**Kick-off: AC servo motor for a machine tool's feed axis**

Our lathe and machining centre customers need an AC servo motor with a holding brake and an absolute encoder. It drives a feed axis through a belt or coupling, and must hold that axis when power fails. We plan 1,500 a year.

**Performance**
- 3 kW at 2000 rpm: 14.3 N m lasting, 43 N m peak, from a 200 V three-phase amplifier giving 12 A lasting and 36 A peak.
- With the brake open and no current in the motor, the torque needed to turn the shaft varies by at most 0.3 N m peak to peak.
- The brake holds at least 20 N m unpowered, with at most 0.5° of play. It releases on 24 V DC, even 10 % low.
- Position is absolute after a power cut, within one arc minute.
- 1,500 N of belt pull at the middle of the shaft end. Bearings last 20,000 hours at that pull and full speed.

**Interfaces, fixed by the machine**
- Pilot 114.3 h7, 3.5 high; four M12 screws on a 200 mm circle.
- Plain shaft end, 35 h6, 71.5 mm usable, reaching 76 mm from the mounting face.
- Plugs: size 22-22 for power, 10SL three-pin for brake and encoder. The encoder line carries 12 V and data on one pair. An overheating contact goes to the amplifier on two loose wires.

**Room and mass**
- At most 290 mm behind the mounting face; from the shaft axis, 100 mm sideways and down, 160 mm up, plugs and loose wires aside. No plug may enter from behind.
- At most 28 kg.

**Surroundings**
- IP65 against coolant and chips. Workshop air of 0 to 40 °C, no fan. The housing may reach 90 °C.
- The encoder must be replaceable without taking out the rotor.

We are a motor works with a small foundry and machine shop. Tooling must suit batches, and assembly is by hand with fixtures and one press.

The designer's answer:

**What the axis asks of the motor**

3 kW at 2000 rpm is 14.3 N m. At 12 A that needs 1.2 N m per ampere, and the same constant gives 43 N m at 36 A, if the teeth don't saturate. The voltage between lines is then 1.2 × 209 / √3, or 145 V, at full speed, which leaves room under 200 V for the winding's own drop.

The belt pulls 38 mm in front of the mounting face. With bearings centred 20 and 192 mm behind it, the front one carries 1,500 × 230 / 172 = 2,000 N and the rear one about 500 N.

**Order along the shaft**

From the front come seal, fixed bearing, brake, rotor, floating bearing and encoder. A brake at the rear would be easier to reach, but its torque would cross the stator and every joint in front of it, and its dust would lie beside the encoder. Behind the flange it is screwed straight into the casting that bolts to the machine. The price is that new linings mean splitting the motor. The encoder sits alone under a rear cover, so it can be changed without taking out the rotor.

**The stack as casing**

A separate sleeve round the stator would add a casting and a joint that the heat must cross. Instead the sheets are 174 mm square with stepped corners, and form the middle of the casing. Four M6 × 130 tie bolts clamp them between two brackets. Six round sheets at each end, 159.94 across, enter 160 mm recesses and centre the brackets. One spring pin clocks the brackets to the stack and earths it.

The castings and boxes weigh about 5.9 kg in aluminium A356. Iron, at 2.7 times the density, would add 10 kg and break the mass limit.

**Torque without a fan**

Permanent magnets avoid the rotor losses of an induction motor. The rotor is 102 mm across and 67 long, so 14.3 N m asks for a shear of 14.3 / (2π × 0.051² × 0.067) = 13 kPa, which is moderate for a motor cooled by its skin.

A distributed winding has long, crossing end turns. One coil on each of twelve teeth keeps them within 14 mm of the stack. With ten poles, cogging has 60 small steps a turn; eight poles would give 24 larger ones. The NdFeB magnets are crowned to R32 to soften those steps. The clear air gap is 1 mm.

Each coil has 50 turns of 1.12 mm wire and carries 6 A. Hot, the loss is 12 × 6² × 0.25 Ω = 108 W. The four sides, 0.164 m², shed about 82 W at 50 K and 10 W/m²K. The rest, with iron loss and the brake coil's 40 W, must leave through the rear and the flange.

**A brake that fails safe**

Springs close it and current opens it. One friction disc with two faces needs half the spring force of a single face. Six springs of 30 N/mm, pressed 4 mm, give 720 N. At a mean radius of 52.5 mm and a friction of 0.35 that holds 720 × 0.35 × 2 × 0.0525 = 26 N m. With the gap worn from 0.3 to 0.65 mm, the force falls to 657 N and the torque to 24 N m.

The disc floats on a hub with 52 involute teeth. Tooth play of 0.1 mm at a radius of 32.5, and 0.2 mm between armature and spacers at 64.5, add up to 0.35°. The magnet is estimated to pull 1,600 N hot and at 21.6 V.

**Bearings in castings that grow**

A 6208 in front, rated near 30 kN, lasts (30 / 2)³ million turns, or 28,000 hours at 2000 rpm. A screwed retainer and a circlip fix it, so the shaft end keeps its place. The 6206 at the rear slides against a wave spring of about 300 N.

Aluminium seats would loosen round steel rings at 90 °C. Both bearings therefore run in steel liners shrunk in with 0.1 mm of grip. The front one, 88 mm across, has 0.078 mm at its tolerance limits and loses 88 × 10 × 10⁻⁶ × 70 = 0.062 mm. Whether the last 0.016 mm survives the surfaces' roughness must be worked out before release.

The C45 shaft bends most sharply at the front circlip groove, 37.5 mm across: 1,500 N × 49 mm gives 14 MPa. A notch factor of 4 makes that 57 MPa, low against a fatigue strength near 250 MPa.

**Processes for 1,500 a year**

- Housings, cover, power box and elbow are gravity die cast, with 1 to 2° of draft on outer walls and 1.5 mm of stock on turned faces. High-pressure dies don't suit batches.
- Stator and rotor sheets come from progressive dies; 134 and 67 a motor justify them.
- End insulators are moulded, because one piece must cover twelve teeth.
- Retainer, armature, end plate and disc carrier are laser cut, then drilled, ground or broached where they work.
- Shaft, hub, liners and magnet body are turned.

Bearings, seal, encoder, magnets, linings, sockets, keys and screws are bought.

**Keeping coolant out**

The lip seal sits flush in the pilot, open side outward. O-rings of 157 × 2 seal the front spigot and the rear cover, with 0.5 mm of squeeze. Liquid gasket seals the stack's two ends; the sheets are bonded and painted outside. Flat gaskets lie under box, elbow and sockets. All screws through the main joints lie outside the O-rings.

**Leads and sockets**

Power and encoder sockets face forward and the brake socket faces up, so no plug enters from behind. Power leads drop through the rear bracket's pedestal. Slack lets the power and brake sockets be soldered outside their housings.

Brake and encoder sockets are alike, so plugs can be swapped. The brake uses pins A and B, the encoder A and C with B as its screen, so a swapped brake plug finds no return path. Three 130 °C switches in series, one on each phase, feed the loose pair, which leaves through a seal in the pedestal's back.

**Order of assembly and service**

1. Bond, line, wind and varnish the stator. Build and balance the rotor.
2. Fit front bearing, retainer and brake into the flange housing.
3. Stand the rotor on its rear end. Lower the front bracket over it, then fit hub and circlip.
4. Lower the flange housing, turn the shaft until the spline drops in, and press the bearing's inner ring home. The hub meets the disc 27 mm before home and the press starts at 18.5 mm, so the teeth are engaged first. Fit the circlip and the face screws.
5. Put the rear bracket, with its liner and wave spring, on the stator. Guide the rotor unit into both between centres, since the magnets pull sideways. Draw up the tie bolts and fit the seal.
6. Fit the encoder, the cover with its elbow and socket, and the power box with its socket, then store the encoder's zero.

For service, four M5 screws free the cover with its elbow and socket. A turn of spare lead lets it come away far enough to unplug the encoder. A new encoder needs its zero stored again.

**Check against the brief**

- Power, torque and speed: to be tested; the lasting torque hangs on the heat balance, and saturation at 36 A has to be calculated first. Peak torque at full speed needs an estimated 190 V, so a weak supply will cut it.
- Cogging: estimated at 0.2 N m; to be tested.
- Brake torque: met, 26 N m new and 24 N m worn for 20 asked. Play: 0.35° at nominal sizes, but missed at worst; ±0.2 mm on armature holes and spacers allows 0.7° against 0.5°, so both need closer tolerances. Release at 21.6 V: to be tested; the pull at the worn gap must be worked out against 657 N.
- Position: the encoder is rated at 45 arc seconds of the 60 allowed; error from its mounting is to be tested.
- Bearing life: met for fatigue, 28,000 hours for 20,000 at the front, the more heavily loaded one. The life of the grease in a hot housing is to be reckoned from its maker's data and tested.
- Pilot, screws, shaft end and plugs: met, with 114.3 h7 × 3.5, M12 on 200 mm, 35 h6 with 71.5 of 76 mm usable, 22-22 and 10SL. An M12 washer clears the body's corner by only 0.4 mm.
- Room: met, with 255 of 290 mm behind the face, 87 of 100 mm sideways and down, and 144.5 of 160 mm up.
- No plug from behind: met.
- Mass: met by estimate, 24 to 25.5 of 28 kg.
- IP65: to be tested, above all at the shaft and the stack's sheets.
- 90 °C housing in 40 °C air: missed by the motor's skin alone, as copper and brake give 148 W and sides and rear shed under 100 W. It depends on the machine taking heat through the flange; how much, the buyer has yet to say. Iron loss is to be added, and the whole to be tested.
- Overheating contact and encoder replacement: met, by the switches' loose pair and the cover's four screws.
- 1,500 a year with batch tooling: not shown; the processes suit batches, but shop hours and tooling cost are still to be worked out.

design.py (build123d, millimetres) builds the pieces and their assembly, and ends with product, the parts list, where each made piece names the folder of its shop programs. Its other words: bodies: what moves as one, the first standing still; joins: how the copies of a body hold; joints: a tree, each at 0 in the pose drawn; after: joints that move first; stops: copies that meet at the end of a range; springs: their two ends; cables: drawn only; order: each copy with the way it comes from, and how far; show: about six seconds of the product at work; stands: false if it is held, hung or bolted down; mounted: what a wall, door or bench holds; part_of: the larger machine; in_place: wound, tied or threaded where it sits; yearly: how many are made in a year; spec: the ratings, loads, sizes and flows of such a product; drives: what moves each axis; tolerances: datums, sizes and fits that matter, by piece. Part 1 of 3:

FILE: design.py
"""AC servo motor for a machine tool's feed axis: 3 kW, 2000 rpm, with holding brake and absolute encoder.

Motor frame: z runs along the shaft from the flange face to the rear, y is up, x is to the right as seen from behind.
"""
from functools import cache
from math import acos, cos, degrees, pi, radians, sin, sqrt, tan

from build123d import *


# ---------------------------------------------------------------- frame size
SIDE = 174
HALF = SIDE / 2
BAND, BAND_R = 54, 4                    # half the width of each flat, and its edge
DIAGONAL, ROOT_R = 68.5, 4              # where the stepped corner's slant begins; it clears an ISO 7089 M12 washer
FLANGE_T, FLANGE_CORNER = 16, 12
MOUNT_PCD, MOUNT_D = 200, 15            # for M12 bolts
PILOT_D, PILOT_H = 114.3, 3.5
HOUSING_L, FRONT_L, STACK_L, REAR_L, COVER_T = 70, 33, 61, 62, 10
GASKET_T, GASKET_GAP = 1.2, 1           # as cut, and as squeezed
GASKET_SINK = (GASKET_T - GASKET_GAP) / 2
FRONT_Z = HOUSING_L
STACK_Z = FRONT_Z + FRONT_L
REAR_Z = STACK_Z + STACK_L
COVER_Z = REAR_Z + REAR_L
DRAFT, SIDE_DRAFT, PAD_DRAFT = 1.5, 1, 2    # gravity die castings
STOCK, FLAT_STOCK = 1.5, 1.2            # for machining
BLEND = 1.5                             # at the foot of pads and bosses
ROOM_R, WEB_T, CAST_R = 76, 6, 3        # inside of the castings
LEAD_IN, ROOT = 0.5, 0.5                # chamfers, and the radius in a turned corner
EDGE_BREAK, EDGE_RUN_OUT = 0.3, 58      # on the flange housing's cut edges; cover, box, elbow and rating plate are tumbled

# ---------------------------------------------------------------- screws and pins
PITCH = {3: 0.5, 4: 0.7, 5: 0.8, 6: 1, 8: 1.25}
CLEAR = {3: 3.4, 4: 4.5, 5: 5.5, 6: 6.6}                                      # ISO 273
CAP_HEAD = {3: (5.5, 2.5), 4: (7, 3), 5: (8.5, 4), 6: (10, 5)}                # ISO 4762: head, key
COUNTERBORE = {3: 6, 4: 8, 5: 9.5, 6: 11}
THREAD_DEPTH = {"face": 19, "tie": 17, "cover": 13, "brake": 12, "box": 9, "small": 8, "post": 6.5}
BOLT_R, FACE_ANGLE, TIE_ANGLE = 91, 60, 30
FACE_SINK, TIE_SINK, COVER_SINK = 6.5, 7, 5
DOWEL_D, DOWEL_L, DOWEL_DEPTH, DOWEL_AT = 6, 80, 12, (30, 77)                 # spring pin through the stack
CLOCK_D, CLOCK_L, CLOCK_DEPTH, CLOCK_AT = 4, 12, 7, (-29, -80)
CLOCK_PLAY = 0.2                                                              # the spigot centres, the dowel only clocks
SPIGOT_D, SPIGOT_L, SPIGOT_PLAY = 160, 7, 0.05
ORING_D, ORING_CORD, ORING_GROOVE, ORING_Z = 157, 2, 2.7, -3.2                # on the spigot and under the cover
ORING_DEPTH = (SPIGOT_D - ORING_D) / 2

# ---------------------------------------------------------------- shaft, bearings, seals
SHAFT_D, SHAFT_OUT, SHAFT_TAP, SHAFT_TAP_DEPTH = 35, 76, 8, 19                # plain shaft end, h6, with a tapped centre hole
FRONT_BEARING, FRONT_BEARING_Z = (40, 80, 18), 11                             # 6208
REAR_BEARING, REAR_BEARING_Z = (30, 62, 16), 184                              # 6206
FRONT_SEAL = (40, 65, 10)                                                     # DIN 3760
TRACK_D, SHOULDER_Z = 39.9, -PILOT_H - 1                                      # a hub that is pushed home stays clear of pilot and seal
BEARING_GRIP = 0.011                                                          # seats k5
SEAT_WALL, SEAT_GRIP = 4, 0.1                                                 # steel liners, shrunk in and still tight at 90 C
FRONT_SHOULDER_D, THROAT_D = 70, 60                                           # housing bores beside the front bearing
WEB_PLAY, STUB_D, STUB_PLAY = 0.6, 25, 1                                      # gap seals behind the brake and before the encoder
WAVE_H, WAVE_T, WAVE_PRESS = 3, 1.1, 0.15
WAVES, WAVE_W, WAVE_PLAY = 3, 4.4, 0.8
CLIP_T, CLIP_GROOVE, CLIP_DEPTH = 1.75, 1.85, 1.25                            # DIN 471, 40 and 48
HUB_SEAT_D, COLLAR_D, CORE_SEAT_D, NECK_D, SHAFT_END = 48, 56, 50, 37, 212
KEY_W, KEY_H, KEY_SINK, KEY_ROOM = 8, 7, 4, 3.3                               # DIN 6885 A 8 x 7, light for these seats: 35 MPa at most
HUB_KEY_L, CORE_KEY_L = 28, 63
BOSS_D, RETAINER_T, RETAINER_R, RETAINER_NIP = 108, 4, 48, 0.25
FRONT_WALL, RIB_T = 14, 7
RETAINER_Z = FRONT_BEARING_Z + FRONT_BEARING[2]
FRONT_SEAT_D, REAR_SEAT_D = FRONT_BEARING[1] + 2 * SEAT_WALL, REAR_BEARING[1] + 2 * SEAT_WALL

# ---------------------------------------------------------------- stator: 12 slots, tooth coils
SLOTS, STATOR_SHEET, STATOR_BORE = 12, 0.5, 104
SLOT_ANGLE = 360 / SLOTS
TOOTH_W, TOOTH_ROOT, TOOTH_NECK, TIP_R, SLOT_MOUTH = 14, 70.5, 55, 53.3, 3.5
SLOT_R, SLOT_BACK_R = 1, 3
REGISTER_D, REGISTER_L, REGISTER_PLAY, RECESS_DEPTH = 160, 3, 0.06, 3.3       # round sheets at both ends of the stack centre the brackets
EAR_D, EAR_ROOM = 10, 12                                                      # their lug for the spring pin, and its pocket
CORE_Z, CORE_L = STACK_Z - REGISTER_L, STACK_L + 2 * REGISTER_L
CORE_END = CORE_Z + CORE_L
LINER_T, LINER_OVER, LINER_LIP = 0.35, 2.5, 5                                 # 2.85 of creepage from coil to steel
CAP_T, CAP_WALL, CAP_H, CAP_LIP_H = 4, 2.2, 14, 11
COIL_FROM, COIL_TO, COIL_GAP = 56, 69.7, 1.5                                  # a lane of 2.9 for the winding needle, which is 2.5 wide
WEDGE_W, WEDGE_FIN, WEDGE_FIN_TO, WEDGE_OVER = 12, 2, 72, 10                  # its fin fills that lane and parts the two coils
SWITCH_D, SWITCH_H, SWITCH_TEETH = 10.5, 5.5, (2, 0, 10)                      # one in its cap on each phase

# ---------------------------------------------------------------- rotor: 10 poles
POLES, ROTOR_SHEET, CORE_FLAT, CORE_RIB = 10, 1, 45.5, 1.5
MAGNET_W, MAGNET_R, MAGNET_CROWN, BAND_T = 27, 50.5, 32, 0.5                  # crowned magnets keep the cogging to 0.2 N m
VENT_D, VENT_R, CORE_PLAY = 10, 36, 0.1
RING_D, RING_T, RING_GRIP = 100, 8, 0.08

# ---------------------------------------------------------------- spring-applied brake, 26 N m
BRAKE_Z, BRAKE_D, BRAKE_BORE, BRAKE_L, BRAKE_PLAY = 34, 144, 70, 23, 0.06
BRAKE_R, BRAKE_SINK, BRAKE_PILOT_H = 64.5, 8.5, 4
BRAKE_MOUNTS, BRAKE_POSTS, BRAKE_SPRINGS = (0, 120, 240), (60, 180, 300), (30, 90, 150, 210, 270, 330)
GROOVE_IN, GROOVE_OUT, GROOVE_DEPTH = 92, 116, 16.5
BRAKE_LEAD_AT, BRAKE_LEAD_D = (8, 54), 6
AIR_GAP, ARMATURE_T, PLATE_T, PLATE_BORE = 0.3, 5.8, 4.8, 70
DISC_D, DISC_T, LINING_BORE, LINING_T = 118, 3, 92, 1
SPLINE_MODULE, SPLINE_TEETH, SPLINE_ANGLE, SPLINE_PLAY = 1.25, 52, 20, 0.1
SPLINE_R = SPLINE_MODULE * SPLINE_TEETH / 2
HUB_Z, HUB_L, HUB_NOSE_D, HUB_NOSE_L, HUB_PLAY = 38, 32, 58, 5, 0.03          # long enough to be through the disc before the bearing meets its seat
SPACER_D, SPACER_L, SPACER_PLAY = 9, AIR_GAP + ARMATURE_T + DISC_T + 2 * LINING_T, 0.2
SPRING_D, SPRING_WIRE, SPRING_COILS, SPRING_FREE, SPRING_L, SPRING_POCKET = 9, 1.6, 5.5, 20, 16, 9.5
ARMATURE_Z = BRAKE_Z + BRAKE_L + AIR_GAP
DISC_Z = ARMATURE_Z + ARMATURE_T + LINING_T
PLATE_Z = DISC_Z + DISC_T + LINING_T

# ---------------------------------------------------------------- brackets and encoder
FRONT_WEB, REAR_WEB = 7, 30
REAR_BOSS_D, REAR_BOSS_FROM, REAR_BOSS_TO = 84, 18, 44
POST_D, POST_R, POST_ANGLES, POST_Z = 9, 32, (20, 200), 214
ENCODER_D, ENCODER_L, ENCODER_SHAFT_D, WING_W, WING_T = 50, 29, 12, 9, 0.5
TAPER_D, TAPER, TAPER_DEPTH, TAPER_L = 9.25, 1 / 10, 10, 8.5                  # the usual 9.25 cone of servo encoders, with its M5 draw screw
DRAW_SEAT, DRAW_DEPTH = 22, 21                                                # that screw's head and the end of its thread, from the shaft's end
PLUG, PLUG_Z, PLUG_SINK, PLUG_PITCH = (7, 3.5, 6.5), 237, 4.5, 2
EARTH_AT, EARTH_D, EARTH_FROM, EARTH_TO = (-6, 54), 12, 28, 42
BUSH_Y, BUSH_D, BUSH_FREE_D, BUSH_L = 93, 6, 6.8, 8                           # the hole in the pedestal's back, and the wire seal before it is squeezed
SIGNAL_WIRE, PAIR_PITCH, ENCODER_LOOP_R = 1.2, 2.2, 36
SLEEVE_BORE, SLEEVE_D, SLEEVE_OVER = 9, 11, 7
CAP_D, CAP_L, COVER_WALL, COVER_CORNER, DUCT_TOP = 96, 29, 4, 6, 70

# ---------------------------------------------------------------- what stands on top
BULGE_AT, BULGE_R, BULGE_FROM = (-55, 74), 9.5, 16                            # boss on the rear bracket's corner
BULGE_PAD_FROM, BULGE_PAD_X, BULGE_PAD_Y = 25, -60, 84
LOW_PAD, LOW_PAD_H = ((34, -2), (60, 17)), 1.5
PEDESTAL_Y = 99
BOX_X, BOX_Z, BOX_W, BOX_H, BOX_FRONT, BOX_REAR = -23, 193, 45, 44.5, 29, -11
FOOT_W, FOOT_FRONT, FOOT_REAR, FOOT_CORNER, FOOT_T = 52, 26, -16, 14, 4
BOX_SCREW_X, FLUTE_D, GUSSET_H, GUSSET_T = 22, 9, 17, 4
LEDGE_X, LEDGE_FROM, LEDGE_TO, LEDGE_H = 25, 5.5, 11.5, 1                     # on the foot, before each screw
SPOT_D, SPOT_DEPTH = 8.5, 0.3                                                 # the screws' bare seats
BOX_ROOM_W, BOX_ROOM_FRONT, BOX_ROOM_REAR, BOX_WALL, LEAD_D, LEAD_Y = 29, 22, -4, 4, 24, 11
POWER_H = 22.5
POWER = dict(flange=41.3, thick=3, pitch=31.75, shell=34.9, bore=31.6, long=19, barrel=31.8, hole=33, back=6, thread=1.41)    # MS3102A22-22P
SMALL = dict(flange=25.4, thick=2, pitch=18.26, shell=15.9, bore=12, long=14, barrel=15.9, hole=17, back=5, thread=1.06)      # MS3102A10SL-3P
POWER_PINS = [(-5, -5), (5, -5), (5, 5), (-5, 5)]
SMALL_PINS = [(-2.3, 1.5), (2.3, 1.5), (0, -2.5)]
POWER_CUP, SMALL_CUP, INSERT_GRIP = -10, -8, 0.04
PAD_X, PAD_Z, PAD_W, PAD_Y, PAD_R, PAD_HOLE_DEPTH = 8, 15.5, 26, 96, 2.5, 30
ELBOW_X, ELBOW_Z, ELBOW_W, ELBOW_H, ELBOW_FRONT, ELBOW_REAR, ELBOW_FOOT = 23, 239, 29, 26.5, 25, -9, -16
ELBOW_SOCKET_H, ELBOW_WAY_D, ELBOW_SINK, ELBOW_RIB_D, ELBOW_BACK_R = 13.5, 10.5, 3.5, 8.5, 4
ELBOW_SCREWS, ELBOW_FOOT_SCREW = [(-11.5, 7.5), (11.5, 7.5)], (0, -12.5)
ELBOW_RIB_X = ELBOW_SCREWS[1][0] + ELBOW_RIB_D / 2
PLATE_SIZE, PLATE_AT = (80, 57, 0.6), (0, 103.5)                              # thick enough to stay flat in the tumbler
LABEL_SIZE, LABEL_AT = (16, 16, 0.2), (-25, 10)
WASHER_T, SPRING_WASHER_T, TERMINAL_T = 0.5, 0.8, 0.8


# ================================================================ shapes that many pieces use
def turn(point, angle):
    """A point of the plane, turned about the origin; a corner radius stays with it."""
    c, s = cos(radians(angle)), sin(radians(angle))
    return (point[0] * c - point[1] * s, point[0] * s + point[1] * c, *point[2:])


def circle_of(radius, angles):
    return [turn((radius, 0), a) for a in angles]


def four(radius, first):
    return circle_of(radius, range(first, first + 360, 90))


def square(pitch):
    return [turn((pitch / 2, pitch / 2), a) for a in range(0, 360, 90)]


def box_corners(x0, y0, x1, y1, radius):
    return [(x0, y0, radius), (x1, y0, radius), (x1, y1, radius), (x0, y1, radius)]


def lean(height, draft=DRAFT):
    return height * tan(radians(draft))


def figure(corners, plane=Plane.XY):
    """A sketch through (x, y) corners; a third number rounds that corner."""
    with BuildSketch(plane) as sketch:
        with BuildLine():
            Polyline([c[:2] for c in corners], close=True)
        make_face()
        for x, y, radius in (c for c in corners if len(c) > 2):
            fillet(sketch.vertices().sort_by_distance((x, y, 0))[0], radius)
    return sketch.sketch


def prism(corners, start, end, draft=0, plane=Plane.XY):
    """A figure drawn from one level to another; it narrows by the draft on its way."""
    face = figure(corners, plane.offset(start)).face()
    with BuildPart() as part:
        extrude(face if end > start else -face, abs(end - start), taper=draft)
    return part.part


def turned(corners):
    """A (radius, z) profile revolved about z."""
    with BuildPart() as part:
        revolve(figure(corners, Plane.XZ), Axis.Z)
    return part.part


def ring_profile(bore, outside, start, end, edge=LEAD_IN):
    i, o = bore / 2, outside / 2
    return [(i + edge, start), (o - edge, start), (o, start + edge), (o, end - edge), (o - edge, end), (i + edge, end), (i, end - edge), (i, start + edge)]


def peg(diameter, start, end, draft=DRAFT, edge=1):
    """A drafted round boss or core; diameter is that of its free end."""
    return turned([(0, start), (diameter / 2 + lean(abs(end - start), draft), start), (diameter / 2, end, edge), (0, end)])


def boss(diameter, start, end, edge=1, root=BLEND):
    """A peg that blends into the face it stands on."""
    foot, sunk = diameter / 2 + lean(abs(end - start)), start + (1 if end < start else -1)
    return turned([(0, sunk), (foot + root + 0.5, sunk), (foot + root + 0.5, start), (foot, start, root), (diameter / 2, end, edge), (0, end)])


def edges_on(part, place, reach):
    """The edges that lie in the plane of a place, within reach of its origin."""
    return [e for e in part.edges().filter_by(Plane(place)) if abs(Plane(place).to_local_coords(e @ 0.5).Z) < 0.01 and all((e @ t - place.position).length < reach for t in (0, 0.5, 1))]


def drilled(diameter, depth, point=True):
    """A hole that runs down from z = 0 and ends in the drill's point, or flat."""
    return turned([(0, 0), (diameter / 2, 0), (diameter / 2, -depth), (0, -depth - point * 0.18 * diameter)])


def tap_drill(size):
    return round(size - PITCH[size] + 0.001, 1)


def tapped(size, depth):
    """A blind thread at its major diameter; the tap drill goes three pitches deeper."""
    core, end = tap_drill(size) / 2, depth + 3 * PITCH[size]
    return turned([(0, 0), (size / 2, 0), (size / 2, -depth), (core, -depth), (core, -end), (0, -end - 0.36 * core)])


def counterbored(size, sink, depth):
    return turned([(0, 0), (COUNTERBORE[size] / 2, 0), (COUNTERBORE[size] / 2, -sink), (CLEAR[size] / 2, -sink), (CLEAR[size] / 2, -depth), (0, -depth)])


def rearward(z, points=((0, 0),)):
    """Places on a face that looks to the rear."""
    return [Pos(x, y, z) for x, y in points]


def forward(z, points=((0, 0),)):
    """Places on a face that looks to the front."""
    return [Pos(x, y, z) * Rot(180, 0, 0) for x, y in points]


def upward(x, y, z, points=((0, 0),)):
    """Places on a face that looks up; their own y points to the front."""
    return [Pos(x, y, z) * Rot(-90, 0, 0) * Pos(*p) for p in points]


def body_outline(grow=0, flat=HALF, edge=BAND_R):
    """Four flats with stepped corners, grown all round for draft."""
    band, slant = BAND + grow, DIAGONAL + grow * tan(radians(22.5))
    quarter = [(flat + grow, -band, edge + grow), (flat + grow, band, edge + grow), (slant, band, ROOT_R - grow), (band, slant, ROOT_R - grow)]
    return [turn(p, a) for a in range(0, 360, 90) for p in quarter]


def cast_body(wide, narrow, grow, draft=SIDE_DRAFT):
    return prism(body_outline(grow, HALF + FLAT_STOCK), wide, narrow, draft)


def between_flats(start, end, top=HALF, stock=0):
    """What is left between the milled ends and flats."""
    return prism([c[:2] for c in box_corners(-HALF - stock, -HALF - stock, HALF + stock, top, 0)], start, end)


def foot_outline(grow=0):
    """The power box's foot and its pedestal."""
    w, front, rear = FOOT_W / 2 + grow, FOOT_FRONT + grow, FOOT_REAR - grow
    half = [(w, rear, 2), (w, front - FOOT_CORNER, 2), (w - FOOT_CORNER, front, 2)]
    return half + [(-x, y, r) for x, y, r in reversed(half)]


FACE_SCREWS, TIE_BOLTS = four(BOLT_R, FACE_ANGLE), four(BOLT_R, TIE_ANGLE)
COVER_SCREWS = FACE_SCREWS
MOUNT_HOLES, RETAINER_SCREWS = four(MOUNT_PCD / 2, 45), four(RETAINER_R, 45)
BOX_SCREWS = [(-BOX_SCREW_X, 0), (BOX_SCREW_X, 0)]
POSTS = circle_of(POST_R, POST_ANGLES)


def recess_profile(face, way):
    """A bracket's seat for the stack's round sheets, from its joint face inward."""
    r, floor = REGISTER_D / 2, face + way * RECESS_DEPTH
    return [(r + LEAD_IN, face), (r, face + way * LEAD_IN), (r, floor), (ROOM_R - 1, floor)]


# ================================================================ castings
@cache
def flange_housing_casting():
    flat = HALF + FLAT_STOCK + lean(HOUSING_L + STOCK)
    corner = SIDE - FLANGE_CORNER + lean(FLANGE_T / 2 + STOCK) * sqrt(2) - flat
    boss_z, seat_r, back = RETAINER_Z - RETAINER_NIP + STOCK, FRONT_SEAT_D / 2 - STOCK, HOUSING_L + STOCK
    rib_top, seal_z = BRAKE_Z + BRAKE_PILOT_H + STOCK, FRONT_SEAL[2] - PILOT_H - STOCK
    with BuildPart() as part:
        add(prism([turn(p, a) for a in range(0, 360, 90) for p in ((flat + 0.5, -corner + 0.5), (flat + 0.5, corner - 0.5))], -STOCK, FLANGE_T, DRAFT))
        add(cast_body(FLANGE_T, back, lean(HOUSING_L - FLANGE_T, SIDE_DRAFT)))
        add(boss(PILOT_D + 2 * STOCK, -STOCK, -PILOT_H - STOCK))
        add(between_flats(-20, back, stock=10), mode=Mode.INTERSECT)
        # pad for the brake socket
        pad, w = upward(PAD_X, HALF, PAD_Z)[0], PAD_W / 2 + lean(PAD_Y - HALF, PAD_DRAFT)
        add(pad * prism(box_corners(-w, -w, w, w, PAD_R), 0, PAD_Y - HALF + 1, PAD_DRAFT))
        fillet(edges_on(part, pad, 1.5 * w), BLEND)
        # room for the brake, with the bearing's boss and the cored seats
        add(turned([(0, back), (ROOM_R + lean(back - FRONT_WALL), back), (ROOM_R, FRONT_WALL, CAST_R), (BOSS_D / 2 + 0.4, FRONT_WALL, CAST_R), (BOSS_D / 2, boss_z, 1),
                    (seat_r, boss_z), (seat_r - 0.5, FRONT_BEARING_Z + STOCK, 1.5), (THROAT_D / 2 - STOCK, FRONT_BEARING_Z + STOCK), (THROAT_D / 2 - STOCK - 0.3, seal_z),
                    (FRONT_SEAL[1] / 2 - STOCK - 0.3, seal_z, 1), (FRONT_SEAL[1] / 2 - STOCK, -PILOT_H - STOCK), (0, -PILOT_H - STOCK)]), mode=Mode.SUBTRACT)
        # six ribs; three of them are wide and carry the brake
        for angles, width, top in ((BRAKE_MOUNTS, 2 * RIB_T, rib_top), (BRAKE_POSTS, RIB_T, RETAINER_Z - 2)):
            rib = prism(box_corners(BOSS_D / 2 - 4, -width / 2 - 0.5, ROOM_R + 6, width / 2 + 0.5, 2), FRONT_WALL - 1, top, DRAFT)
            with Locations([Rot(0, 0, a) for a in angles]):
                add(rib)
    return part.part


def flange_housing_bore():
    """The turned inside, from the rear to the front."""
    seat, seal, boss_z, seal_z = FRONT_SEAT_D / 2, FRONT_SEAL[1] / 2, RETAINER_Z - RETAINER_NIP, FRONT_SEAL[2] - PILOT_H
    spigot, pilot_z, spigot_z = SPIGOT_D / 2, BRAKE_Z + BRAKE_PILOT_H, HOUSING_L - SPIGOT_L - 0.5
    rear = [(spigot + 0.6, HOUSING_L), (spigot, HOUSING_L - 1.5), (spigot, spigot_z), (ROOM_R, spigot_z), (ROOM_R, pilot_z),
            (BRAKE_D / 2 + LEAD_IN, pilot_z), (BRAKE_D / 2, pilot_z - LEAD_IN), (BRAKE_D / 2, BRAKE_Z), (BOSS_D / 2 + 1.5, BRAKE_Z), (BOSS_D / 2 + 1.5, boss_z),
            (seat + 1, boss_z), (seat, boss_z - 1), (seat, FRONT_BEARING_Z), (FRONT_SHOULDER_D / 2, FRONT_BEARING_Z), (FRONT_SHOULDER_D / 2, FRONT_BEARING_Z - 1), (THROAT_D / 2, FRONT_BEARING_Z - 1)]
    front = [(THROAT_D / 2, seal_z), (seal, seal_z), (seal, 1 - PILOT_H), (seal + 0.4, -PILOT_H)]
    return rear, front


def flange_face():
    """Pilot and mounting face, from the middle outward."""
    return [(PILOT_D / 2 - LEAD_IN, -PILOT_H), (PILOT_D / 2, LEAD_IN - PILOT_H), (PILOT_D / 2, 0, ROOT)]


def flange_outline(z, grow=0):
    """The flange's rim at that level: its cut corners are cast, and have draft."""
    corner = HALF - FLANGE_CORNER + lean(FLANGE_T / 2 - z) * sqrt(2) + grow * tan(radians(22.5))
    return [turn(p, a) for a in range(0, 360, 90) for p in ((HALF + grow, -corner), (HALF + grow, corner))]


def corner_break():
    """What the chamfer takes off the back of one corner of the flange; it runs out short of the body."""
    foot = FLANGE_T - 2 * EDGE_BREAK
    with BuildPart() as part:
        add(prism([c[:2] for c in box_corners(EDGE_RUN_OUT, EDGE_RUN_OUT, SIDE, SIDE, 0)], foot, FLANGE_T))
        add(prism(flange_outline(FLANGE_T, EDGE_BREAK), foot, FLANGE_T + 1, 45), mode=Mode.SUBTRACT)
    return part.part


def make_flange_housing():
    with BuildPart() as part:
        add(flange_housing_casting())
        add(between_flats(-PILOT_H, HOUSING_L, top=PAD_Y), mode=Mode.INTERSECT)
        add(turned([*flange_face(), (SIDE, 0), (SIDE, -PILOT_H)]), mode=Mode.SUBTRACT)
        rear, front = flange_housing_bore()
        add(turned([(0, HOUSING_L), *rear, *front, (0, -PILOT_H)]), mode=Mode.SUBTRACT)
        with Locations(forward(0, MOUNT_HOLES)):
            add(drilled(MOUNT_D, FLANGE_T), mode=Mode.SUBTRACT)
        with Locations(forward(0, FACE_SCREWS)):
            add(counterbored(6, FACE_SINK, HOUSING_L), mode=Mode.SUBTRACT)
        with Locations(rearward(HOUSING_L, [CLOCK_AT])):
            add(drilled(CLOCK_D + CLOCK_PLAY, CLOCK_DEPTH), mode=Mode.SUBTRACT)
        with Locations(rearward(RETAINER_Z - RETAINER_NIP, RETAINER_SCREWS)):
            add(tapped(4, THREAD_DEPTH["brake"]), mode=Mode.SUBTRACT)
        with Locations(rearward(BRAKE_Z, circle_of(BRAKE_R, BRAKE_MOUNTS))):
            add(tapped(5, THREAD_DEPTH["cover"]), mode=Mode.SUBTRACT)
        with Locations(upward(PAD_X, PAD_Y, PAD_Z)):
            add(drilled(SMALL["hole"], PAD_HOLE_DEPTH, False), mode=Mode.SUBTRACT)
        with Locations(upward(PAD_X, PAD_Y, PAD_Z, square(SMALL["pitch"]))):
            add(tapped(3, THREAD_DEPTH["small"]), mode=Mode.SUBTRACT)
        # broken edges: the flange's rim and holes on its face and its back, and the pad's rim
        chamfer([e for e in edges_on(part, Pos(0, 0, 0), SIDE) if (e @ 0.5).length > ROOM_R], EDGE_BREAK)
        chamfer([e for e in edges_on(part, Pos(0, 0, FLANGE_T), SIDE) if e.is_closed], EDGE_BREAK)
        chamfer(part.faces().sort_by(Axis.Y)[-1].outer_wire().edges(), EDGE_BREAK)
        with Locations([Rot(0, 0, a) for a in range(0, 360, 90)]):
            add(corner_break(), mode=Mode.SUBTRACT)
    return part.part


@cache
def front_bracket_casting():
    back, nose, hole = FRONT_L + STOCK, -SPIGOT_L - STOCK, (COLLAR_D + WEB_PLAY) / 2 - STOCK - 0.5
    with BuildPart() as part:
        add(cast_body(back, -STOCK, lean(FRONT_L / 2 + STOCK, SIDE_DRAFT)))
        add(boss(SPIGOT_D + 2 * STOCK, -STOCK, nose))
        add(turned([(0, nose), (ROOM_R - 1.5, nose), (ROOM_R - 2, FRONT_WEB, CAST_R), (hole + 0.5, FRONT_WEB), (hole, FRONT_WEB + WEB_T),
                    (ROOM_R, FRONT_WEB + WEB_T, CAST_R), (ROOM_R + lean(back - FRONT_WEB - WEB_T), back), (0, back)]), mode=Mode.SUBTRACT)
    return part.part


def spigot_profile():
    r = (SPIGOT_D - SPIGOT_PLAY) / 2
    return [(r - LEAD_IN, -SPIGOT_L), (r, LEAD_IN - SPIGOT_L), (r, 0, ROOT)]


def make_front_bracket():
    with BuildPart() as part:
        add(front_bracket_casting())
        add(between_flats(-SPIGOT_L, FRONT_L), mode=Mode.INTERSECT)
        add(turned([*spigot_profile(), (SIDE, 0), (SIDE, -SPIGOT_L)]), mode=Mode.SUBTRACT)
        add(turned([c[:2] for c in box_corners(ORING_D / 2, ORING_Z - ORING_GROOVE / 2, HALF, ORING_Z + ORING_GROOVE / 2, 0)]), mode=Mode.SUBTRACT)
        add(turned([(0, FRONT_L), *recess_profile(FRONT_L, -1), (0, FRONT_L - RECESS_DEPTH)]), mode=Mode.SUBTRACT)
        with Locations(rearward(FRONT_L)):
            add(drilled(COLLAR_D + WEB_PLAY, FRONT_L), mode=Mode.SUBTRACT)
        with Locations(forward(0, FACE_SCREWS + TIE_BOLTS)):
            add(drilled(tap_drill(6), FRONT_L), mode=Mode.SUBTRACT)
        with Locations(forward(0, FACE_SCREWS)):
            add(tapped(6, THREAD_DEPTH["face"]), mode=Mode.SUBTRACT)
        with Locations(forward(0, [CLOCK_AT])):
            add(drilled(CLOCK_D, CLOCK_DEPTH), mode=Mode.SUBTRACT)
        with Locations(rearward(FRONT_L, TIE_BOLTS)):
            add(tapped(6, THREAD_DEPTH["tie"]), mode=Mode.SUBTRACT)
        with Locations(rearward(FRONT_L, [DOWEL_AT])):
            add(drilled(EAR_ROOM, RECESS_DEPTH, False), mode=Mode.SUBTRACT)
            add(drilled(DOWEL_D, DOWEL_DEPTH), mode=Mode.SUBTRACT)
    return part.part


REAR_SEAT_Z = REAR_BEARING_Z + REAR_BEARING[2] + WAVE_H - REAR_Z       # in the rear bracket
LEAD_Z = BOX_Z - LEAD_Y
BUSH_Z = BOX_Z - FOOT_REAR + lean(PEDESTAL_Y - BUSH_Y, PAD_DRAFT)


def bulge_pad(grow):
    return box_corners(BULGE_PAD_X - grow, BULGE_AT[1], 4 - BAND, BULGE_PAD_Y + grow, 0.6 + grow)


def bulge_foot(part):
    """The edges along which the corner boss runs into the body."""
    on_boss = lambda face: all((Vector(v.X, v.Y) - Vector(BULGE_AT)).length < BULGE_R + 1 and v.Z > BULGE_FROM - 0.1 for v in face.vertices())
    faces = [face for face in part.faces() if face.center().Z < REAR_L]
    own, others = ({edge for face in faces if on_boss(face) == side for edge in face.edges()} for side in (True, False))
    return [edge for edge in part.edges() if edge in own and edge in others]


@cache
def rear_bracket_casting():
    back, web_end, hub, seat = REAR_L + STOCK, REAR_WEB + WEB_T, REAR_BOSS_D / 2, REAR_SEAT_D / 2 - STOCK
    throat = (STUB_D + STUB_PLAY) / 2 - STOCK
    with BuildPart() as part:
        add(cast_body(back, -STOCK, lean(back, SIDE_DRAFT)))
        add(between_flats(-STOCK, back, stock=10), mode=Mode.INTERSECT)
        # the boss on the upper corner, blended in at its front end, with its flat
        with Locations(BULGE_AT):
            add(peg(2 * BULGE_R, back, BULGE_FROM, SIDE_DRAFT, 1.5))
        fillet(bulge_foot(part), BLEND)
        add(prism(bulge_pad(lean(back - BULGE_PAD_FROM)), back, BULGE_PAD_FROM, DRAFT))
        # pedestal of the power box, and the low pad beside it
        pedestal = upward(BOX_X, HALF, BOX_Z - REAR_Z)[0]
        add(pedestal * prism(foot_outline(lean(PEDESTAL_Y - HALF, PAD_DRAFT)), 0, PEDESTAL_Y - HALF + 1, PAD_DRAFT))
        fillet(edges_on(part, pedestal, FOOT_W / 2 + 7), BLEND)
        add(prism(box_corners(*LOW_PAD[0], *LOW_PAD[1], 1.5), HALF, HALF + LOW_PAD_H, 10, Plane.ZX))
        # rooms for the end turns and the encoder, either side of the web
        add(turned([(0, -STOCK), (ROOM_R + lean(REAR_WEB + STOCK), -STOCK), (ROOM_R, REAR_WEB, CAST_R), (hub + 0.4, REAR_WEB, CAST_R), (hub, REAR_BOSS_FROM - STOCK, 1),
                    (seat, REAR_BOSS_FROM - STOCK), (seat - 0.6, REAR_SEAT_Z - STOCK, 1.5), (throat, REAR_SEAT_Z - STOCK),
                    (throat - 0.3, REAR_BOSS_TO), (hub, REAR_BOSS_TO, 1.5), (hub + 0.4, web_end, CAST_R), (ROOM_R, web_end, CAST_R),
                    (ROOM_R + lean(back - web_end), back), (0, back)]), mode=Mode.SUBTRACT)
        with Locations(POSTS):
            add(boss(POST_D, REAR_BOSS_TO, POST_Z - REAR_Z + 1))
        with Locations(EARTH_AT):
            add(boss(EARTH_D, REAR_WEB, EARTH_FROM - 1))
            add(boss(EARTH_D, web_end, EARTH_TO))
        with Locations(upward(BOX_X, 0, LEAD_Z - REAR_Z)):
            add(lead_core(), mode=Mode.SUBTRACT)
    return part.part


def lead_core():
    """The way for the power leads through the pedestal."""
    return peg(LEAD_D - 2, PEDESTAL_Y + 1, ROOM_R - 14)


def rear_bracket_bore():
    """The boss's end, the liner's seat and the gap seal, from the front to the rear."""
    rim, seat, throat = REAR_BOSS_D / 2 + 2, REAR_SEAT_D / 2, (STUB_D + STUB_PLAY) / 2
    return [(rim, REAR_BOSS_FROM), (seat + LEAD_IN, REAR_BOSS_FROM), (seat, REAR_BOSS_FROM + LEAD_IN), (seat, REAR_SEAT_Z),
            (throat + LEAD_IN, REAR_SEAT_Z), (throat, REAR_SEAT_Z + LEAD_IN), (throat, REAR_BOSS_TO + 1)]


def make_rear_bracket():
    bore = rear_bracket_bore()
    with BuildPart() as part:
        add(rear_bracket_casting())
        add(between_flats(0, REAR_L, top=PEDESTAL_Y), mode=Mode.INTERSECT)
        add(turned([(0, 0), *recess_profile(0, 1), (bore[0][0], RECESS_DEPTH), *bore, (0, bore[-1][1])]), mode=Mode.SUBTRACT)
        with Locations((0, 0, REAR_L - ORING_DEPTH)):
            add(tube(ORING_D, ORING_D + 2 * ORING_GROOVE, ORING_DEPTH), mode=Mode.SUBTRACT)
        with Locations(rearward(REAR_L, POSTS)):
            add(drilled(POST_D + 3, REAR_Z + REAR_L - POST_Z, False), mode=Mode.SUBTRACT)
        with Locations(rearward(POST_Z - REAR_Z, POSTS)):
            add(tapped(3, THREAD_DEPTH["post"]), mode=Mode.SUBTRACT)
        with Locations(rearward(REAR_L, TIE_BOLTS)):
            add(counterbored(6, TIE_SINK, REAR_L), mode=Mode.SUBTRACT)
        with Locations(rearward(REAR_L, COVER_SCREWS)):
            add(tapped(5, THREAD_DEPTH["cover"]), mode=Mode.SUBTRACT)
        with Locations(rearward(REAR_L, [(BOX_X, BUSH_Y)])):
            add(drilled(BUSH_D, COVER_Z - LEAD_Z - LEAD_D / 2 + 2), mode=Mode.SUBTRACT)
        with Locations(forward(0, [DOWEL_AT])):
            add(drilled(EAR_ROOM, RECESS_DEPTH, False), mode=Mode.SUBTRACT)
            add(drilled(DOWEL_D, DOWEL_DEPTH), mode=Mode.SUBTRACT)
        with Locations(forward(EARTH_FROM - 1, [EARTH_AT])):
            add(drilled(EARTH_D + 4, 1, False), mode=Mode.SUBTRACT)
        with Locations(forward(EARTH_FROM, [EARTH_AT])):
            add(tapped(4, THREAD_DEPTH["box"]), mode=Mode.SUBTRACT)
        with Locations(upward(BOX_X, PEDESTAL_Y, BOX_Z - REAR_Z, BOX_SCREWS)):
            add(tapped(4, THREAD_DEPTH["box"]), mode=Mode.SUBTRACT)
    return part.part


COVER_GROW = lean(REAR_L, SIDE_DRAFT)   # the cover continues the rear bracket's outline


def cover_outline():
    return body_outline(COVER_GROW, HALF - COVER_GROW, COVER_CORNER)


@cache
def rear_cover_casting():
    w, inner, rib = ELBOW_W / 2 + lean(CAP_L), ELBOW_W / 2 - COVER_WALL, ELBOW_RIB_X + lean(ELBOW_H + COVER_T)
    with BuildPart() as part:
        add(prism(cover_outline(), -1, COVER_T, DRAFT))
        fillet(part.edges().group_by(Axis.Z)[-1], 2)
        add(boss(CAP_D, COVER_T, CAP_L, CAST_R + COVER_WALL, CAST_R))
        add(prism(box_corners(ELBOW_X - w, 12, ELBOW_X + w, PEDESTAL_Y + 2, 1.5), -1, CAP_L - 0.3, DRAFT))
        add(prism(box_corners(ELBOW_X - rib, HALF - 6, ELBOW_X + rib, PEDESTAL_Y + 1.8, 1.5), -1, COVER_T + 1.5, DRAFT))
        add(turned([(0, -1), (ROOM_R + 0.5, -1), (ROOM_R, COVER_T - COVER_WALL, CAST_R), (CAP_D / 2 - COVER_WALL + 0.5, COVER_T - COVER_WALL, CAST_R),
                    (CAP_D / 2 - COVER_WALL, CAP_L - COVER_WALL, CAST_R), (0, CAP_L - COVER_WALL)]), mode=Mode.SUBTRACT)
        add(prism(box_corners(ELBOW_X - inner, 16, ELBOW_X + inner, DUCT_TOP, CAST_R), -1, CAP_L - COVER_WALL - 0.5, DRAFT), mode=Mode.SUBTRACT)
    return part.part


def make_rear_cover():
    with BuildPart() as part:
        add(rear_cover_casting())
        add(between_flats(0, CAP_L, top=PEDESTAL_Y, stock=1), mode=Mode.INTERSECT)
        with Locations(rearward(COVER_T, COVER_SCREWS)):
            add(counterbored(5, COVER_SINK, COVER_T), mode=Mode.SUBTRACT)
        with Locations(upward(ELBOW_X, PEDESTAL_Y, ELBOW_Z - COVER_Z)):
            add(drilled(ELBOW_WAY_D, PEDESTAL_Y - DUCT_TOP + 2), mode=Mode.SUBTRACT)
        with Locations(upward(ELBOW_X, PEDESTAL_Y, ELBOW_Z - COVER_Z, ELBOW_SCREWS + [ELBOW_FOOT_SCREW])):
            add(tapped(3, THREAD_DEPTH["small"]), mode=Mode.SUBTRACT)
    return part.part


def socket_face(front, height):
    """The face of a box that carries a socket: z out of it, y up."""
    return Location(Plane((0, front, height), x_dir=(-1, 0, 0), z_dir=(0, 1, 0)))


@cache
def power_box_casting():
    w, room = BOX_W / 2, BOX_ROOM_W / 2
    with BuildPart() as part:
        add(prism(box_corners(-w, BOX_REAR, w, BOX_FRONT + 4.5, 3.5), -1, BOX_H, DRAFT))
        fillet(part.edges().group_by(Axis.Z)[-1], 2)
        with Locations(BOX_SCREWS):
            add(peg(FLUTE_D, BOX_H, FOOT_T, 1, 0.3), mode=Mode.SUBTRACT)
        add(prism(foot_outline(), -1, FOOT_T, DRAFT))
        # a ledge on each side of the foot, and two gussets at the back
        add(prism(box_corners(-LEDGE_X, LEDGE_FROM, LEDGE_X, LEDGE_TO, 1), FOOT_T - 1, FOOT_T + LEDGE_H, PAD_DRAFT))
        for side in (-1, 1):
            x = side * (w - GUSSET_T)
            with BuildSketch(Plane.XY.offset(FOOT_T - 1)):
                with Locations((x, (FOOT_REAR + BOX_REAR) / 2 + 1.5)):
                    Rectangle(GUSSET_T, BOX_REAR - FOOT_REAR + 2)
            with BuildSketch(Plane.XY.offset(GUSSET_H + 2)):
                with Locations((x, BOX_REAR + 1.75)):
                    Rectangle(GUSSET_T - 1, 1.5)
            loft(ruled=True)
        add(prism(box_corners(-room, BOX_ROOM_REAR, room, BOX_ROOM_FRONT, 8), -1, BOX_H - BOX_WALL, DRAFT), mode=Mode.SUBTRACT)
    return part.part


def make_power_box():
    with BuildPart() as part:
        add(power_box_casting())
        split(bisect_by=Plane.XY)
        split(bisect_by=Plane.ZX.offset(BOX_FRONT), keep=Keep.BOTTOM)
        with Locations(socket_face(BOX_FRONT, POWER_H)):
            add(drilled(POWER["hole"], BOX_FRONT - BOX_ROOM_FRONT + 8, False), mode=Mode.SUBTRACT)
            with Locations(square(POWER["pitch"])):
                add(tapped(3, THREAD_DEPTH["small"]), mode=Mode.SUBTRACT)
        with Locations(rearward(FOOT_T, BOX_SCREWS)):
            add(drilled(SPOT_D, SPOT_DEPTH, False), mode=Mode.SUBTRACT)
            add(drilled(CLEAR[4], FOOT_T), mode=Mode.SUBTRACT)
    return part.part


@cache
def signal_elbow_casting():
    w = ELBOW_W / 2
    with BuildPart() as part:
        add(prism(box_corners(-w, ELBOW_REAR, w, ELBOW_FRONT + 3.5, 2.5), -1, ELBOW_H, DRAFT))
        # its back edge is rounded, and a rib on each side takes a long screw
        add(prism([(ELBOW_REAR + lean(ELBOW_H), ELBOW_H, ELBOW_BACK_R), (ELBOW_REAR - lean(4), -4), (2 * ELBOW_FRONT, -4), (2 * ELBOW_FRONT, ELBOW_H)], -ELBOW_W, ELBOW_W, plane=Plane.YZ), mode=Mode.INTERSECT)
        with Locations(ELBOW_SCREWS):
            add(peg(ELBOW_RIB_D, -1, ELBOW_H, edge=0.5))
        add(prism(box_corners(0.3 - w, ELBOW_FOOT, w - 0.3, 0, 2.5), -1, ELBOW_SINK, DRAFT))
        add(peg(ELBOW_WAY_D, -1, ELBOW_H - 6, edge=2), mode=Mode.SUBTRACT)
    return part.part


def make_signal_elbow():
    with BuildPart() as part:
        add(signal_elbow_casting())
        split(bisect_by=Plane.XY)
        split(bisect_by=Plane.ZX.offset(ELBOW_FRONT), keep=Keep.BOTTOM)
        with Locations(socket_face(ELBOW_FRONT, ELBOW_SOCKET_H)):
            add(drilled(SMALL["hole"], SMALL["back"] + 1, False), mode=Mode.SUBTRACT)
            add(drilled(ELBOW_WAY_D + 1, ELBOW_FRONT, False), mode=Mode.SUBTRACT)
            with Locations(square(SMALL["pitch"])):
                add(tapped(3, THREAD_DEPTH["small"]), mode=Mode.SUBTRACT)
        with Locations(rearward(ELBOW_H, ELBOW_SCREWS)):
            add(counterbored(3, ELBOW_SINK, ELBOW_H), mode=Mode.SUBTRACT)
        with Locations(rearward(ELBOW_SINK, [ELBOW_FOOT_SCREW])):
            add(drilled(CLEAR[3], ELBOW_SINK), mode=Mode.SUBTRACT)
    return part.part


# ================================================================ stator
def in_slot(point):
    """From the coordinates of a tooth to those of the slot beside it."""
    return turn(point, -SLOT_ANGLE / 2)


def both_sides(half, *middle):
    return [*half, *middle, *[(p[0], -p[1], *p[2:]) for p in reversed(half)]]


def slot_back(inset=0):
    return ((TOOTH_ROOT - inset) / cos(radians(SLOT_ANGLE / 2)), 0, SLOT_BACK_R - inset)


def slot_outline():
    """One slot about its own middle line, from inside the bore outward."""
    mouth = -SLOT_MOUTH / 2
    return both_sides([(STATOR_BORE / 2 - 2, mouth, 0.5), (TIP_R, mouth, 0.5), in_slot((TOOTH_NECK, TOOTH_W / 2, SLOT_R)), in_slot((TOOTH_ROOT, TOOTH_W / 2, SLOT_R))], slot_back())


SLOT_ANGLES = [SLOT_ANGLE * (k + 0.5) for k in range(SLOTS)]
TOOTH_ANGLES = [SLOT_ANGLE * k for k in range(SLOTS)]


def lamination(outline, holes):
    """One sheet of the stack: bore, slots, the spring pin's hole and more holes as (diameter, places)."""
    with BuildPart() as part:
        with BuildSketch():
            add(outline)
            Circle(STATOR_BORE / 2, mode=Mode.SUBTRACT)
            with Locations([Rot(0, 0, a) for a in SLOT_ANGLES]):
                add(figure(slot_outline()), mode=Mode.SUBTRACT)
            for diameter, places in [(DOWEL_D, [DOWEL_AT]), *holes]:
                with Locations(places):
                    Circle(diameter / 2, mode=Mode.SUBTRACT)
        extrude(amount=STATOR_SHEET)
    return part.part


def make_stator_lamination():
    return lamination(figure(body_outline()), [(CLEAR[6], TIE_BOLTS)])


def register_outline():
    with BuildSketch() as sketch:
        Circle((REGISTER_D - REGISTER_PLAY) / 2)
        with Locations(DOWEL_AT):
            Circle(EAR_D / 2)
        fillet([v for v in sketch.vertices() if abs(Vector(v).length - (REGISTER_D - REGISTER_PLAY) / 2) < 0.01 and (Vector(v) - Vector(DOWEL_AT)).length < EAR_D], 1)
    return sketch.sketch


def make_register_lamination():
    return lamination(register_outline(), [])


NECK = Vector(in_slot((TOOTH_NECK, TOOTH_W / 2)))
TIP_WAY = (Vector(TIP_R, -SLOT_MOUTH / 2) - NECK).normalized()


def on_tip(run, inset):
    """A point behind a tooth's tip: so far from its neck, and so far off the steel."""
    point = NECK + TIP_WAY * run + Vector(TIP_WAY.Y, -TIP_WAY.X) * inset
    return point.X, point.Y


def liner_side(inset):
    """The liner turns in behind both tips, so no bare steel faces a coil."""
    bend = TIP_WAY.get_angle(Vector(in_slot((-1, 0))))
    return both_sides([on_tip(LINER_LIP, inset), (*on_tip(inset * tan(radians(bend / 2)), inset), SLOT_R - inset),
                       in_slot((TOOTH_ROOT - inset, TOOTH_W / 2 + inset, SLOT_R - inset))], slot_back(inset))


def make_slot_liner():
    with BuildPart() as part:
        extrude(figure(liner_side(0) + liner_side(LINER_T)[::-1]), CORE_L + 2 * LINER_OVER)
    return part.part


def wedge_section():
    """It bears on the liner's two lips and holds both coils back; its fin stands between them."""
    coil = lambda v: ((COIL_FROM - v * sin(radians(SLOT_ANGLE / 2))) / cos(radians(SLOT_ANGLE / 2)), -v)
    return both_sides([on_tip(LINER_LIP, LINER_T), on_tip(1.5, LINER_T), coil(WEDGE_W / 2), coil(WEDGE_FIN / 2), (WEDGE_FIN_TO, -WEDGE_FIN / 2)])


def make_slot_wedge():
    with BuildPart() as part:
        extrude(figure(wedge_section()), CORE_L + 2 * WEDGE_OVER)
    return part.part


def twelve_sided(flat, radius):
    return [(*turn((flat / cos(radians(SLOT_ANGLE / 2)), 0), a), radius) for a in SLOT_ANGLES]


def make_end_insulator():
    nose, w = STATOR_BORE / 2 + 0.8, TOOTH_W / 2
    with BuildPart() as tooth:
        add(prism([(nose + 1, -w), (TOOTH_ROOT + 1.2, -w), (TOOTH_ROOT + 1.2, w), (nose + 1, w)], 0, CAP_T, 1))
        fillet(tooth.edges().group_by(Axis.Z)[-1].filter_by(Axis.X), 1.5)
        add(prism(box_corners(nose, 0.3 - w, nose + CAP_WALL + 0.4, w - 0.3, 0.6), 0, CAP_LIP_H, 1))
    with BuildPart() as part:
        add(prism(twelve_sided(TOOTH_ROOT + CAP_WALL + 0.3, SLOT_BACK_R + CAP_WALL), 0, CAP_H, 1))
        add(prism(twelve_sided(TOOTH_ROOT + lean(CAP_H, 1), SLOT_BACK_R), CAP_H, 0, 1), mode=Mode.SUBTRACT)
        with Locations([Rot(0, 0, a) for a in TOOTH_ANGLES]):
            add(tooth.part)
    return part.part


COIL_INSIDE = TOOTH_W / 2 + LINER_T + 0.05


def coil_build(radius):
    """How thick the coil is wound at this distance from the axis."""
    return radius * tan(radians(SLOT_ANGLE / 2)) - COIL_GAP - COIL_INSIDE


def make_stator_coil():
    long = CORE_L + 2 * CAP_T
    with BuildPart() as part:
        for radius in (COIL_FROM, COIL_TO):
            with BuildSketch(Plane.YZ.offset(radius)):
                RectangleRounded(2 * (COIL_INSIDE + coil_build(radius)), long + 2 * coil_build(radius), coil_build(radius) + 1.4)
        loft(ruled=True)
        with BuildSketch(Plane.YZ):
            RectangleRounded(2 * COIL_INSIDE, long, 1.4)
        extrude(amount=HALF, mode=Mode.SUBTRACT)
    return part.part


# ================================================================ rotor
HUB_CLIP_Z, BEARING_CLIP_Z = HUB_Z - CLIP_GROOVE, FRONT_BEARING_Z - CLIP_GROOVE
KEYWAYS = [(HUB_Z + HUB_L / 2, HUB_KEY_L, HUB_SEAT_D), (CORE_Z + CORE_L / 2, CORE_KEY_L, CORE_SEAT_D)]
CLIP_GROOVES = [(BEARING_CLIP_Z, FRONT_BEARING[0]), (HUB_CLIP_Z, HUB_SEAT_D)]

def shaft_profile(stock=0):
    """The front half up to the collar, and the rear half up to it, each from its end; stock is left on what is ground."""
    def steps(rows, way):
        points = []
        for diameter, start, end, edge, root in rows:
            points += [(diameter / 2 - edge, start), (diameter / 2, start + way * edge), (diameter / 2, end, root)]
        return points
    more = 2 * stock
    front = steps([(SHAFT_D + more, -SHAFT_OUT, SHOULDER_Z, 1, 1), (TRACK_D + more, SHOULDER_Z, BEARING_CLIP_Z + 0.4, LEAD_IN, 0)], 1)
    seat = (FRONT_BEARING[0] + BEARING_GRIP) / 2 + stock
    front += [(seat, BEARING_CLIP_Z + 1.4), (seat, RETAINER_Z, 0.8)]
    front += steps([(HUB_SEAT_D - HUB_PLAY + more, RETAINER_Z, HUB_Z + HUB_L, LEAD_IN, ROOT)], 1) + [(COLLAR_D / 2 - LEAD_IN, HUB_Z + HUB_L), (COLLAR_D / 2, HUB_Z + HUB_L + LEAD_IN)]
    bearing_end, collar_end, core_end = REAR_BEARING_Z + REAR_BEARING[2], CORE_Z - RING_T, CORE_END + RING_T + 1
    rear = steps([(STUB_D, SHAFT_END, bearing_end, 1, 0.8), (REAR_BEARING[0] + BEARING_GRIP + more, bearing_end, REAR_BEARING_Z, LEAD_IN, 0.8),
                  (NECK_D, REAR_BEARING_Z, core_end, LEAD_IN, 2), (CORE_SEAT_D + more, core_end, collar_end, 1, ROOT)], -1)
    rear += [(COLLAR_D / 2 - LEAD_IN, collar_end), (COLLAR_D / 2, collar_end - LEAD_IN)]
    return [[p if len(p) > 2 and p[2] else p[:2] for p in half] for half in (front, rear)]


def taper_profile(depth):
    """The encoder's cone, from the shaft's end inward."""
    return [(TAPER_D / 2, 0), ((TAPER_D - TAPER * depth) / 2, -depth)]


def make_shaft():
    front, rear = shaft_profile()
    with BuildPart() as part:
        add(turned([(0, -SHAFT_OUT), *front, *rear[::-1], (0, SHAFT_END)]))
        for z, diameter in CLIP_GROOVES:
            add(turned([c[:2] for c in box_corners(diameter / 2 - CLIP_DEPTH, z, diameter / 2 + 1, z + CLIP_GROOVE, 0)]), mode=Mode.SUBTRACT)
        for z, long, diameter in KEYWAYS:
            with BuildSketch(Plane.ZX.offset(diameter / 2 - KEY_SINK)):
                with Locations((z, 0)):
                    SlotOverall(long, KEY_W)
            extrude(amount=KEY_H, mode=Mode.SUBTRACT)
        with Locations(forward(-SHAFT_OUT)):
            add(tapped(SHAFT_TAP, SHAFT_TAP_DEPTH), mode=Mode.SUBTRACT)
            add(turned([(0, 0), (5, 0), (0, -5 / tan(radians(30)))]), mode=Mode.SUBTRACT)
        with Locations(rearward(SHAFT_END)):
            add(tapped(5, DRAW_DEPTH), mode=Mode.SUBTRACT)
            add(turned([(0, 0), *taper_profile(TAPER_DEPTH), (0, -TAPER_DEPTH)]), mode=Mode.SUBTRACT)
            add(turned([(0, 0), (5.5, 0), (0, -5.5 / tan(radians(30)))]), mode=Mode.SUBTRACT)
    return part.part


POLE_ANGLES = [360 / POLES * k for k in range(POLES)]
VENTS = circle_of(VENT_R, [a + 180 / POLES for a in POLE_ANGLES])


def core_outline():
    w = MAGNET_W / 2 + 0.1
    return [turn(p, a) for a in POLE_ANGLES for p in ((CORE_FLAT + CORE_RIB, -w, 0.5), (CORE_FLAT, -w, 0.5), (CORE_FLAT, w, 0.5), (CORE_FLAT + CORE_RIB, w, 0.5))]


def core_keyway():
    w = (KEY_W + CORE_PLAY) / 2
    return box_corners(-w, CORE_SEAT_D / 2 - 3, w, CORE_SEAT_D / 2 + KEY_ROOM + 0.2, 0.5)


def make_rotor_lamination():
    with BuildPart() as part:
        with BuildSketch():
            add(figure(core_outline()))
            Circle((CORE_SEAT_D + CORE_PLAY) / 2, mode=Mode.SUBTRACT)
            add(figure(core_keyway()), mode=Mode.SUBTRACT)
            with Locations(VENTS):
                Circle(VENT_D / 2, mode=Mode.SUBTRACT)
        extrude(amount=ROTOR_SHEET)
    return part.part


def make_rotor_magnet():
    with BuildPart() as part:
        with BuildSketch():
            with Locations((MAGNET_R - MAGNET_CROWN, 0)):
                Circle(MAGNET_CROWN)
            add(figure(box_corners(CORE_FLAT, -MAGNET_W / 2, MAGNET_R + 2, MAGNET_W / 2, 0.6)), mode=Mode.INTERSECT)
        extrude(amount=CORE_L)
    return part.part


def tube(bore, outside, long):
    with BuildPart() as part:
        with BuildSketch():
            Circle(outside / 2)
            Circle(bore / 2, mode=Mode.SUBTRACT)
        extrude(amount=long)
    return part.part


def make_magnet_band():
    return tube(2 * MAGNET_R, 2 * (MAGNET_R + BAND_T), CORE_L)


def make_balance_ring():
    return turned(ring_profile(CORE_SEAT_D - RING_GRIP, RING_D, 0, RING_T))


def make_key(long):
    with BuildPart() as part:
        with BuildSketch(Plane.ZX):
            SlotOverall(long, KEY_W)
        extrude(amount=KEY_H)
    return part.part


def flat_piece(outline, holes, thickness):
    """A cut blank. The outline is a diameter or corners; each hole is corners, or (diameter, places)."""
    with BuildPart() as part:
        with BuildSketch():
            add(figure(outline)) if isinstance(outline, list) else Circle(outline / 2)
            for hole in holes:
                if isinstance(hole, list):
                    add(figure(hole), mode=Mode.SUBTRACT)
                else:
                    with Locations(hole[1]):
                        Circle(hole[0] / 2, mode=Mode.SUBTRACT)
        extrude(amount=thickness)
    return part.part


MIDDLE = [(0, 0)]


# ================================================================ bearing seats, retainer and brake
COUNTERSINK = 9.2                       # ISO 10642 M4


# bore, outside and length; the bores are finished after the liners are shrunk in
SEAT_LINERS = {"Front seat liner": (FRONT_BEARING[1], FRONT_SEAT_D + SEAT_GRIP, FRONT_BEARING[2] - 2 * RETAINER_NIP),
               "Rear seat liner": (REAR_BEARING[1], REAR_SEAT_D + SEAT_GRIP, REAR_SEAT_Z - REAR_BOSS_FROM)}


def seat_liner(bore, outside, long):
    return turned(ring_profile(bore, outside, 0, long))


def make_front_seat_liner():
    return seat_liner(*SEAT_LINERS["Front seat liner"])


def make_rear_seat_liner():
    return seat_liner(*SEAT_LINERS["Rear seat liner"])


def make_bearing_retainer():
    with BuildPart() as part:
        add(tube(FRONT_SHOULDER_D, BOSS_D, RETAINER_T))
        with Locations(rearward(RETAINER_T, RETAINER_SCREWS)):
            CounterSinkHole(CLEAR[4] / 2, COUNTERSINK / 2, RETAINER_T, 90)
    return part.part


def make_brake_magnet_body():
    with BuildPart() as part:
        add(turned(ring_profile(BRAKE_BORE, BRAKE_D - BRAKE_PLAY, 0, BRAKE_L, 0.8)))
        with Locations((0, 0, BRAKE_L - GROOVE_DEPTH)):
            add(tube(GROOVE_IN, GROOVE_OUT, GROOVE_DEPTH), mode=Mode.SUBTRACT)
        with Locations(rearward(BRAKE_L, circle_of(BRAKE_R, BRAKE_MOUNTS))):
            add(counterbored(5, BRAKE_SINK, BRAKE_L), mode=Mode.SUBTRACT)
        with Locations(rearward(BRAKE_L, circle_of(BRAKE_R, BRAKE_POSTS))):
            add(tapped(5, THREAD_DEPTH["brake"]), mode=Mode.SUBTRACT)
        with Locations(rearward(BRAKE_L, circle_of(BRAKE_R, BRAKE_SPRINGS))):
            add(drilled(SPRING_POCKET, SPRING_L - AIR_GAP, False), mode=Mode.SUBTRACT)
        with Locations(rearward(BRAKE_L, [BRAKE_LEAD_AT])):
            add(drilled(BRAKE_LEAD_D, BRAKE_L), mode=Mode.SUBTRACT)
    return part.part


def make_brake_coil():
    return tube(GROOVE_IN + 0.4, GROOVE_OUT - 0.4, GROOVE_DEPTH - 1)


def make_brake_armature():
    return flat_piece(BRAKE_D, [(PLATE_BORE, MIDDLE), (SPACER_D, circle_of(BRAKE_R, BRAKE_POSTS))], ARMATURE_T)


def make_brake_end_plate():
    return flat_piece(BRAKE_D, [(PLATE_BORE, MIDDLE), (CLEAR[5], circle_of(BRAKE_R, BRAKE_POSTS))], PLATE_T)


def hexagon(flats):
    return circle_of(flats / sqrt(3), range(30, 390, 60))


def spline_flank(dedendum, addendum, play):
    """Root, middle and tip of one involute flank; its tooth lies on the x axis."""
    base = SPLINE_R * cos(radians(SPLINE_ANGLE))
    involute = lambda r: tan(acos(base / r)) - acos(base / r)
    half = (pi * SPLINE_MODULE / 2 - play) / (2 * SPLINE_R) + involute(SPLINE_R)
    radii = (SPLINE_R - dedendum * SPLINE_MODULE, SPLINE_R, SPLINE_R + addendum * SPLINE_MODULE)
    return [turn((r, 0), degrees(involute(r) - half)) for r in radii]


TOOTH_STEP = 360 / SPLINE_TEETH
HUB_TOOTH, DISC_GAP = (both_sides(spline_flank(*sizes)) for sizes in ((1.25, 1, SPLINE_PLAY), (1, 1.25, 0)))


def spline(tooth):
    with BuildSketch() as sketch:
        with BuildLine():
            for k in range(SPLINE_TEETH):
                p = [turn(point, k * TOOTH_STEP) for point in tooth]
                ThreePointArc(p[:3])
                Line(p[2], p[3])
                ThreePointArc(p[3:])
                Line(p[5], turn(tooth[0], (k + 1) % SPLINE_TEETH * TOOTH_STEP))
        make_face()
    return sketch.sketch


def make_friction_disc():
    """The steel carrier of the two linings."""
    with BuildPart() as part:
        with BuildSketch():
            Circle(DISC_D / 2)
            add(spline(DISC_GAP), mode=Mode.SUBTRACT)
        extrude(amount=DISC_T)
    return part.part


def make_brake_lining():
    return tube(LINING_BORE, DISC_D, LINING_T)
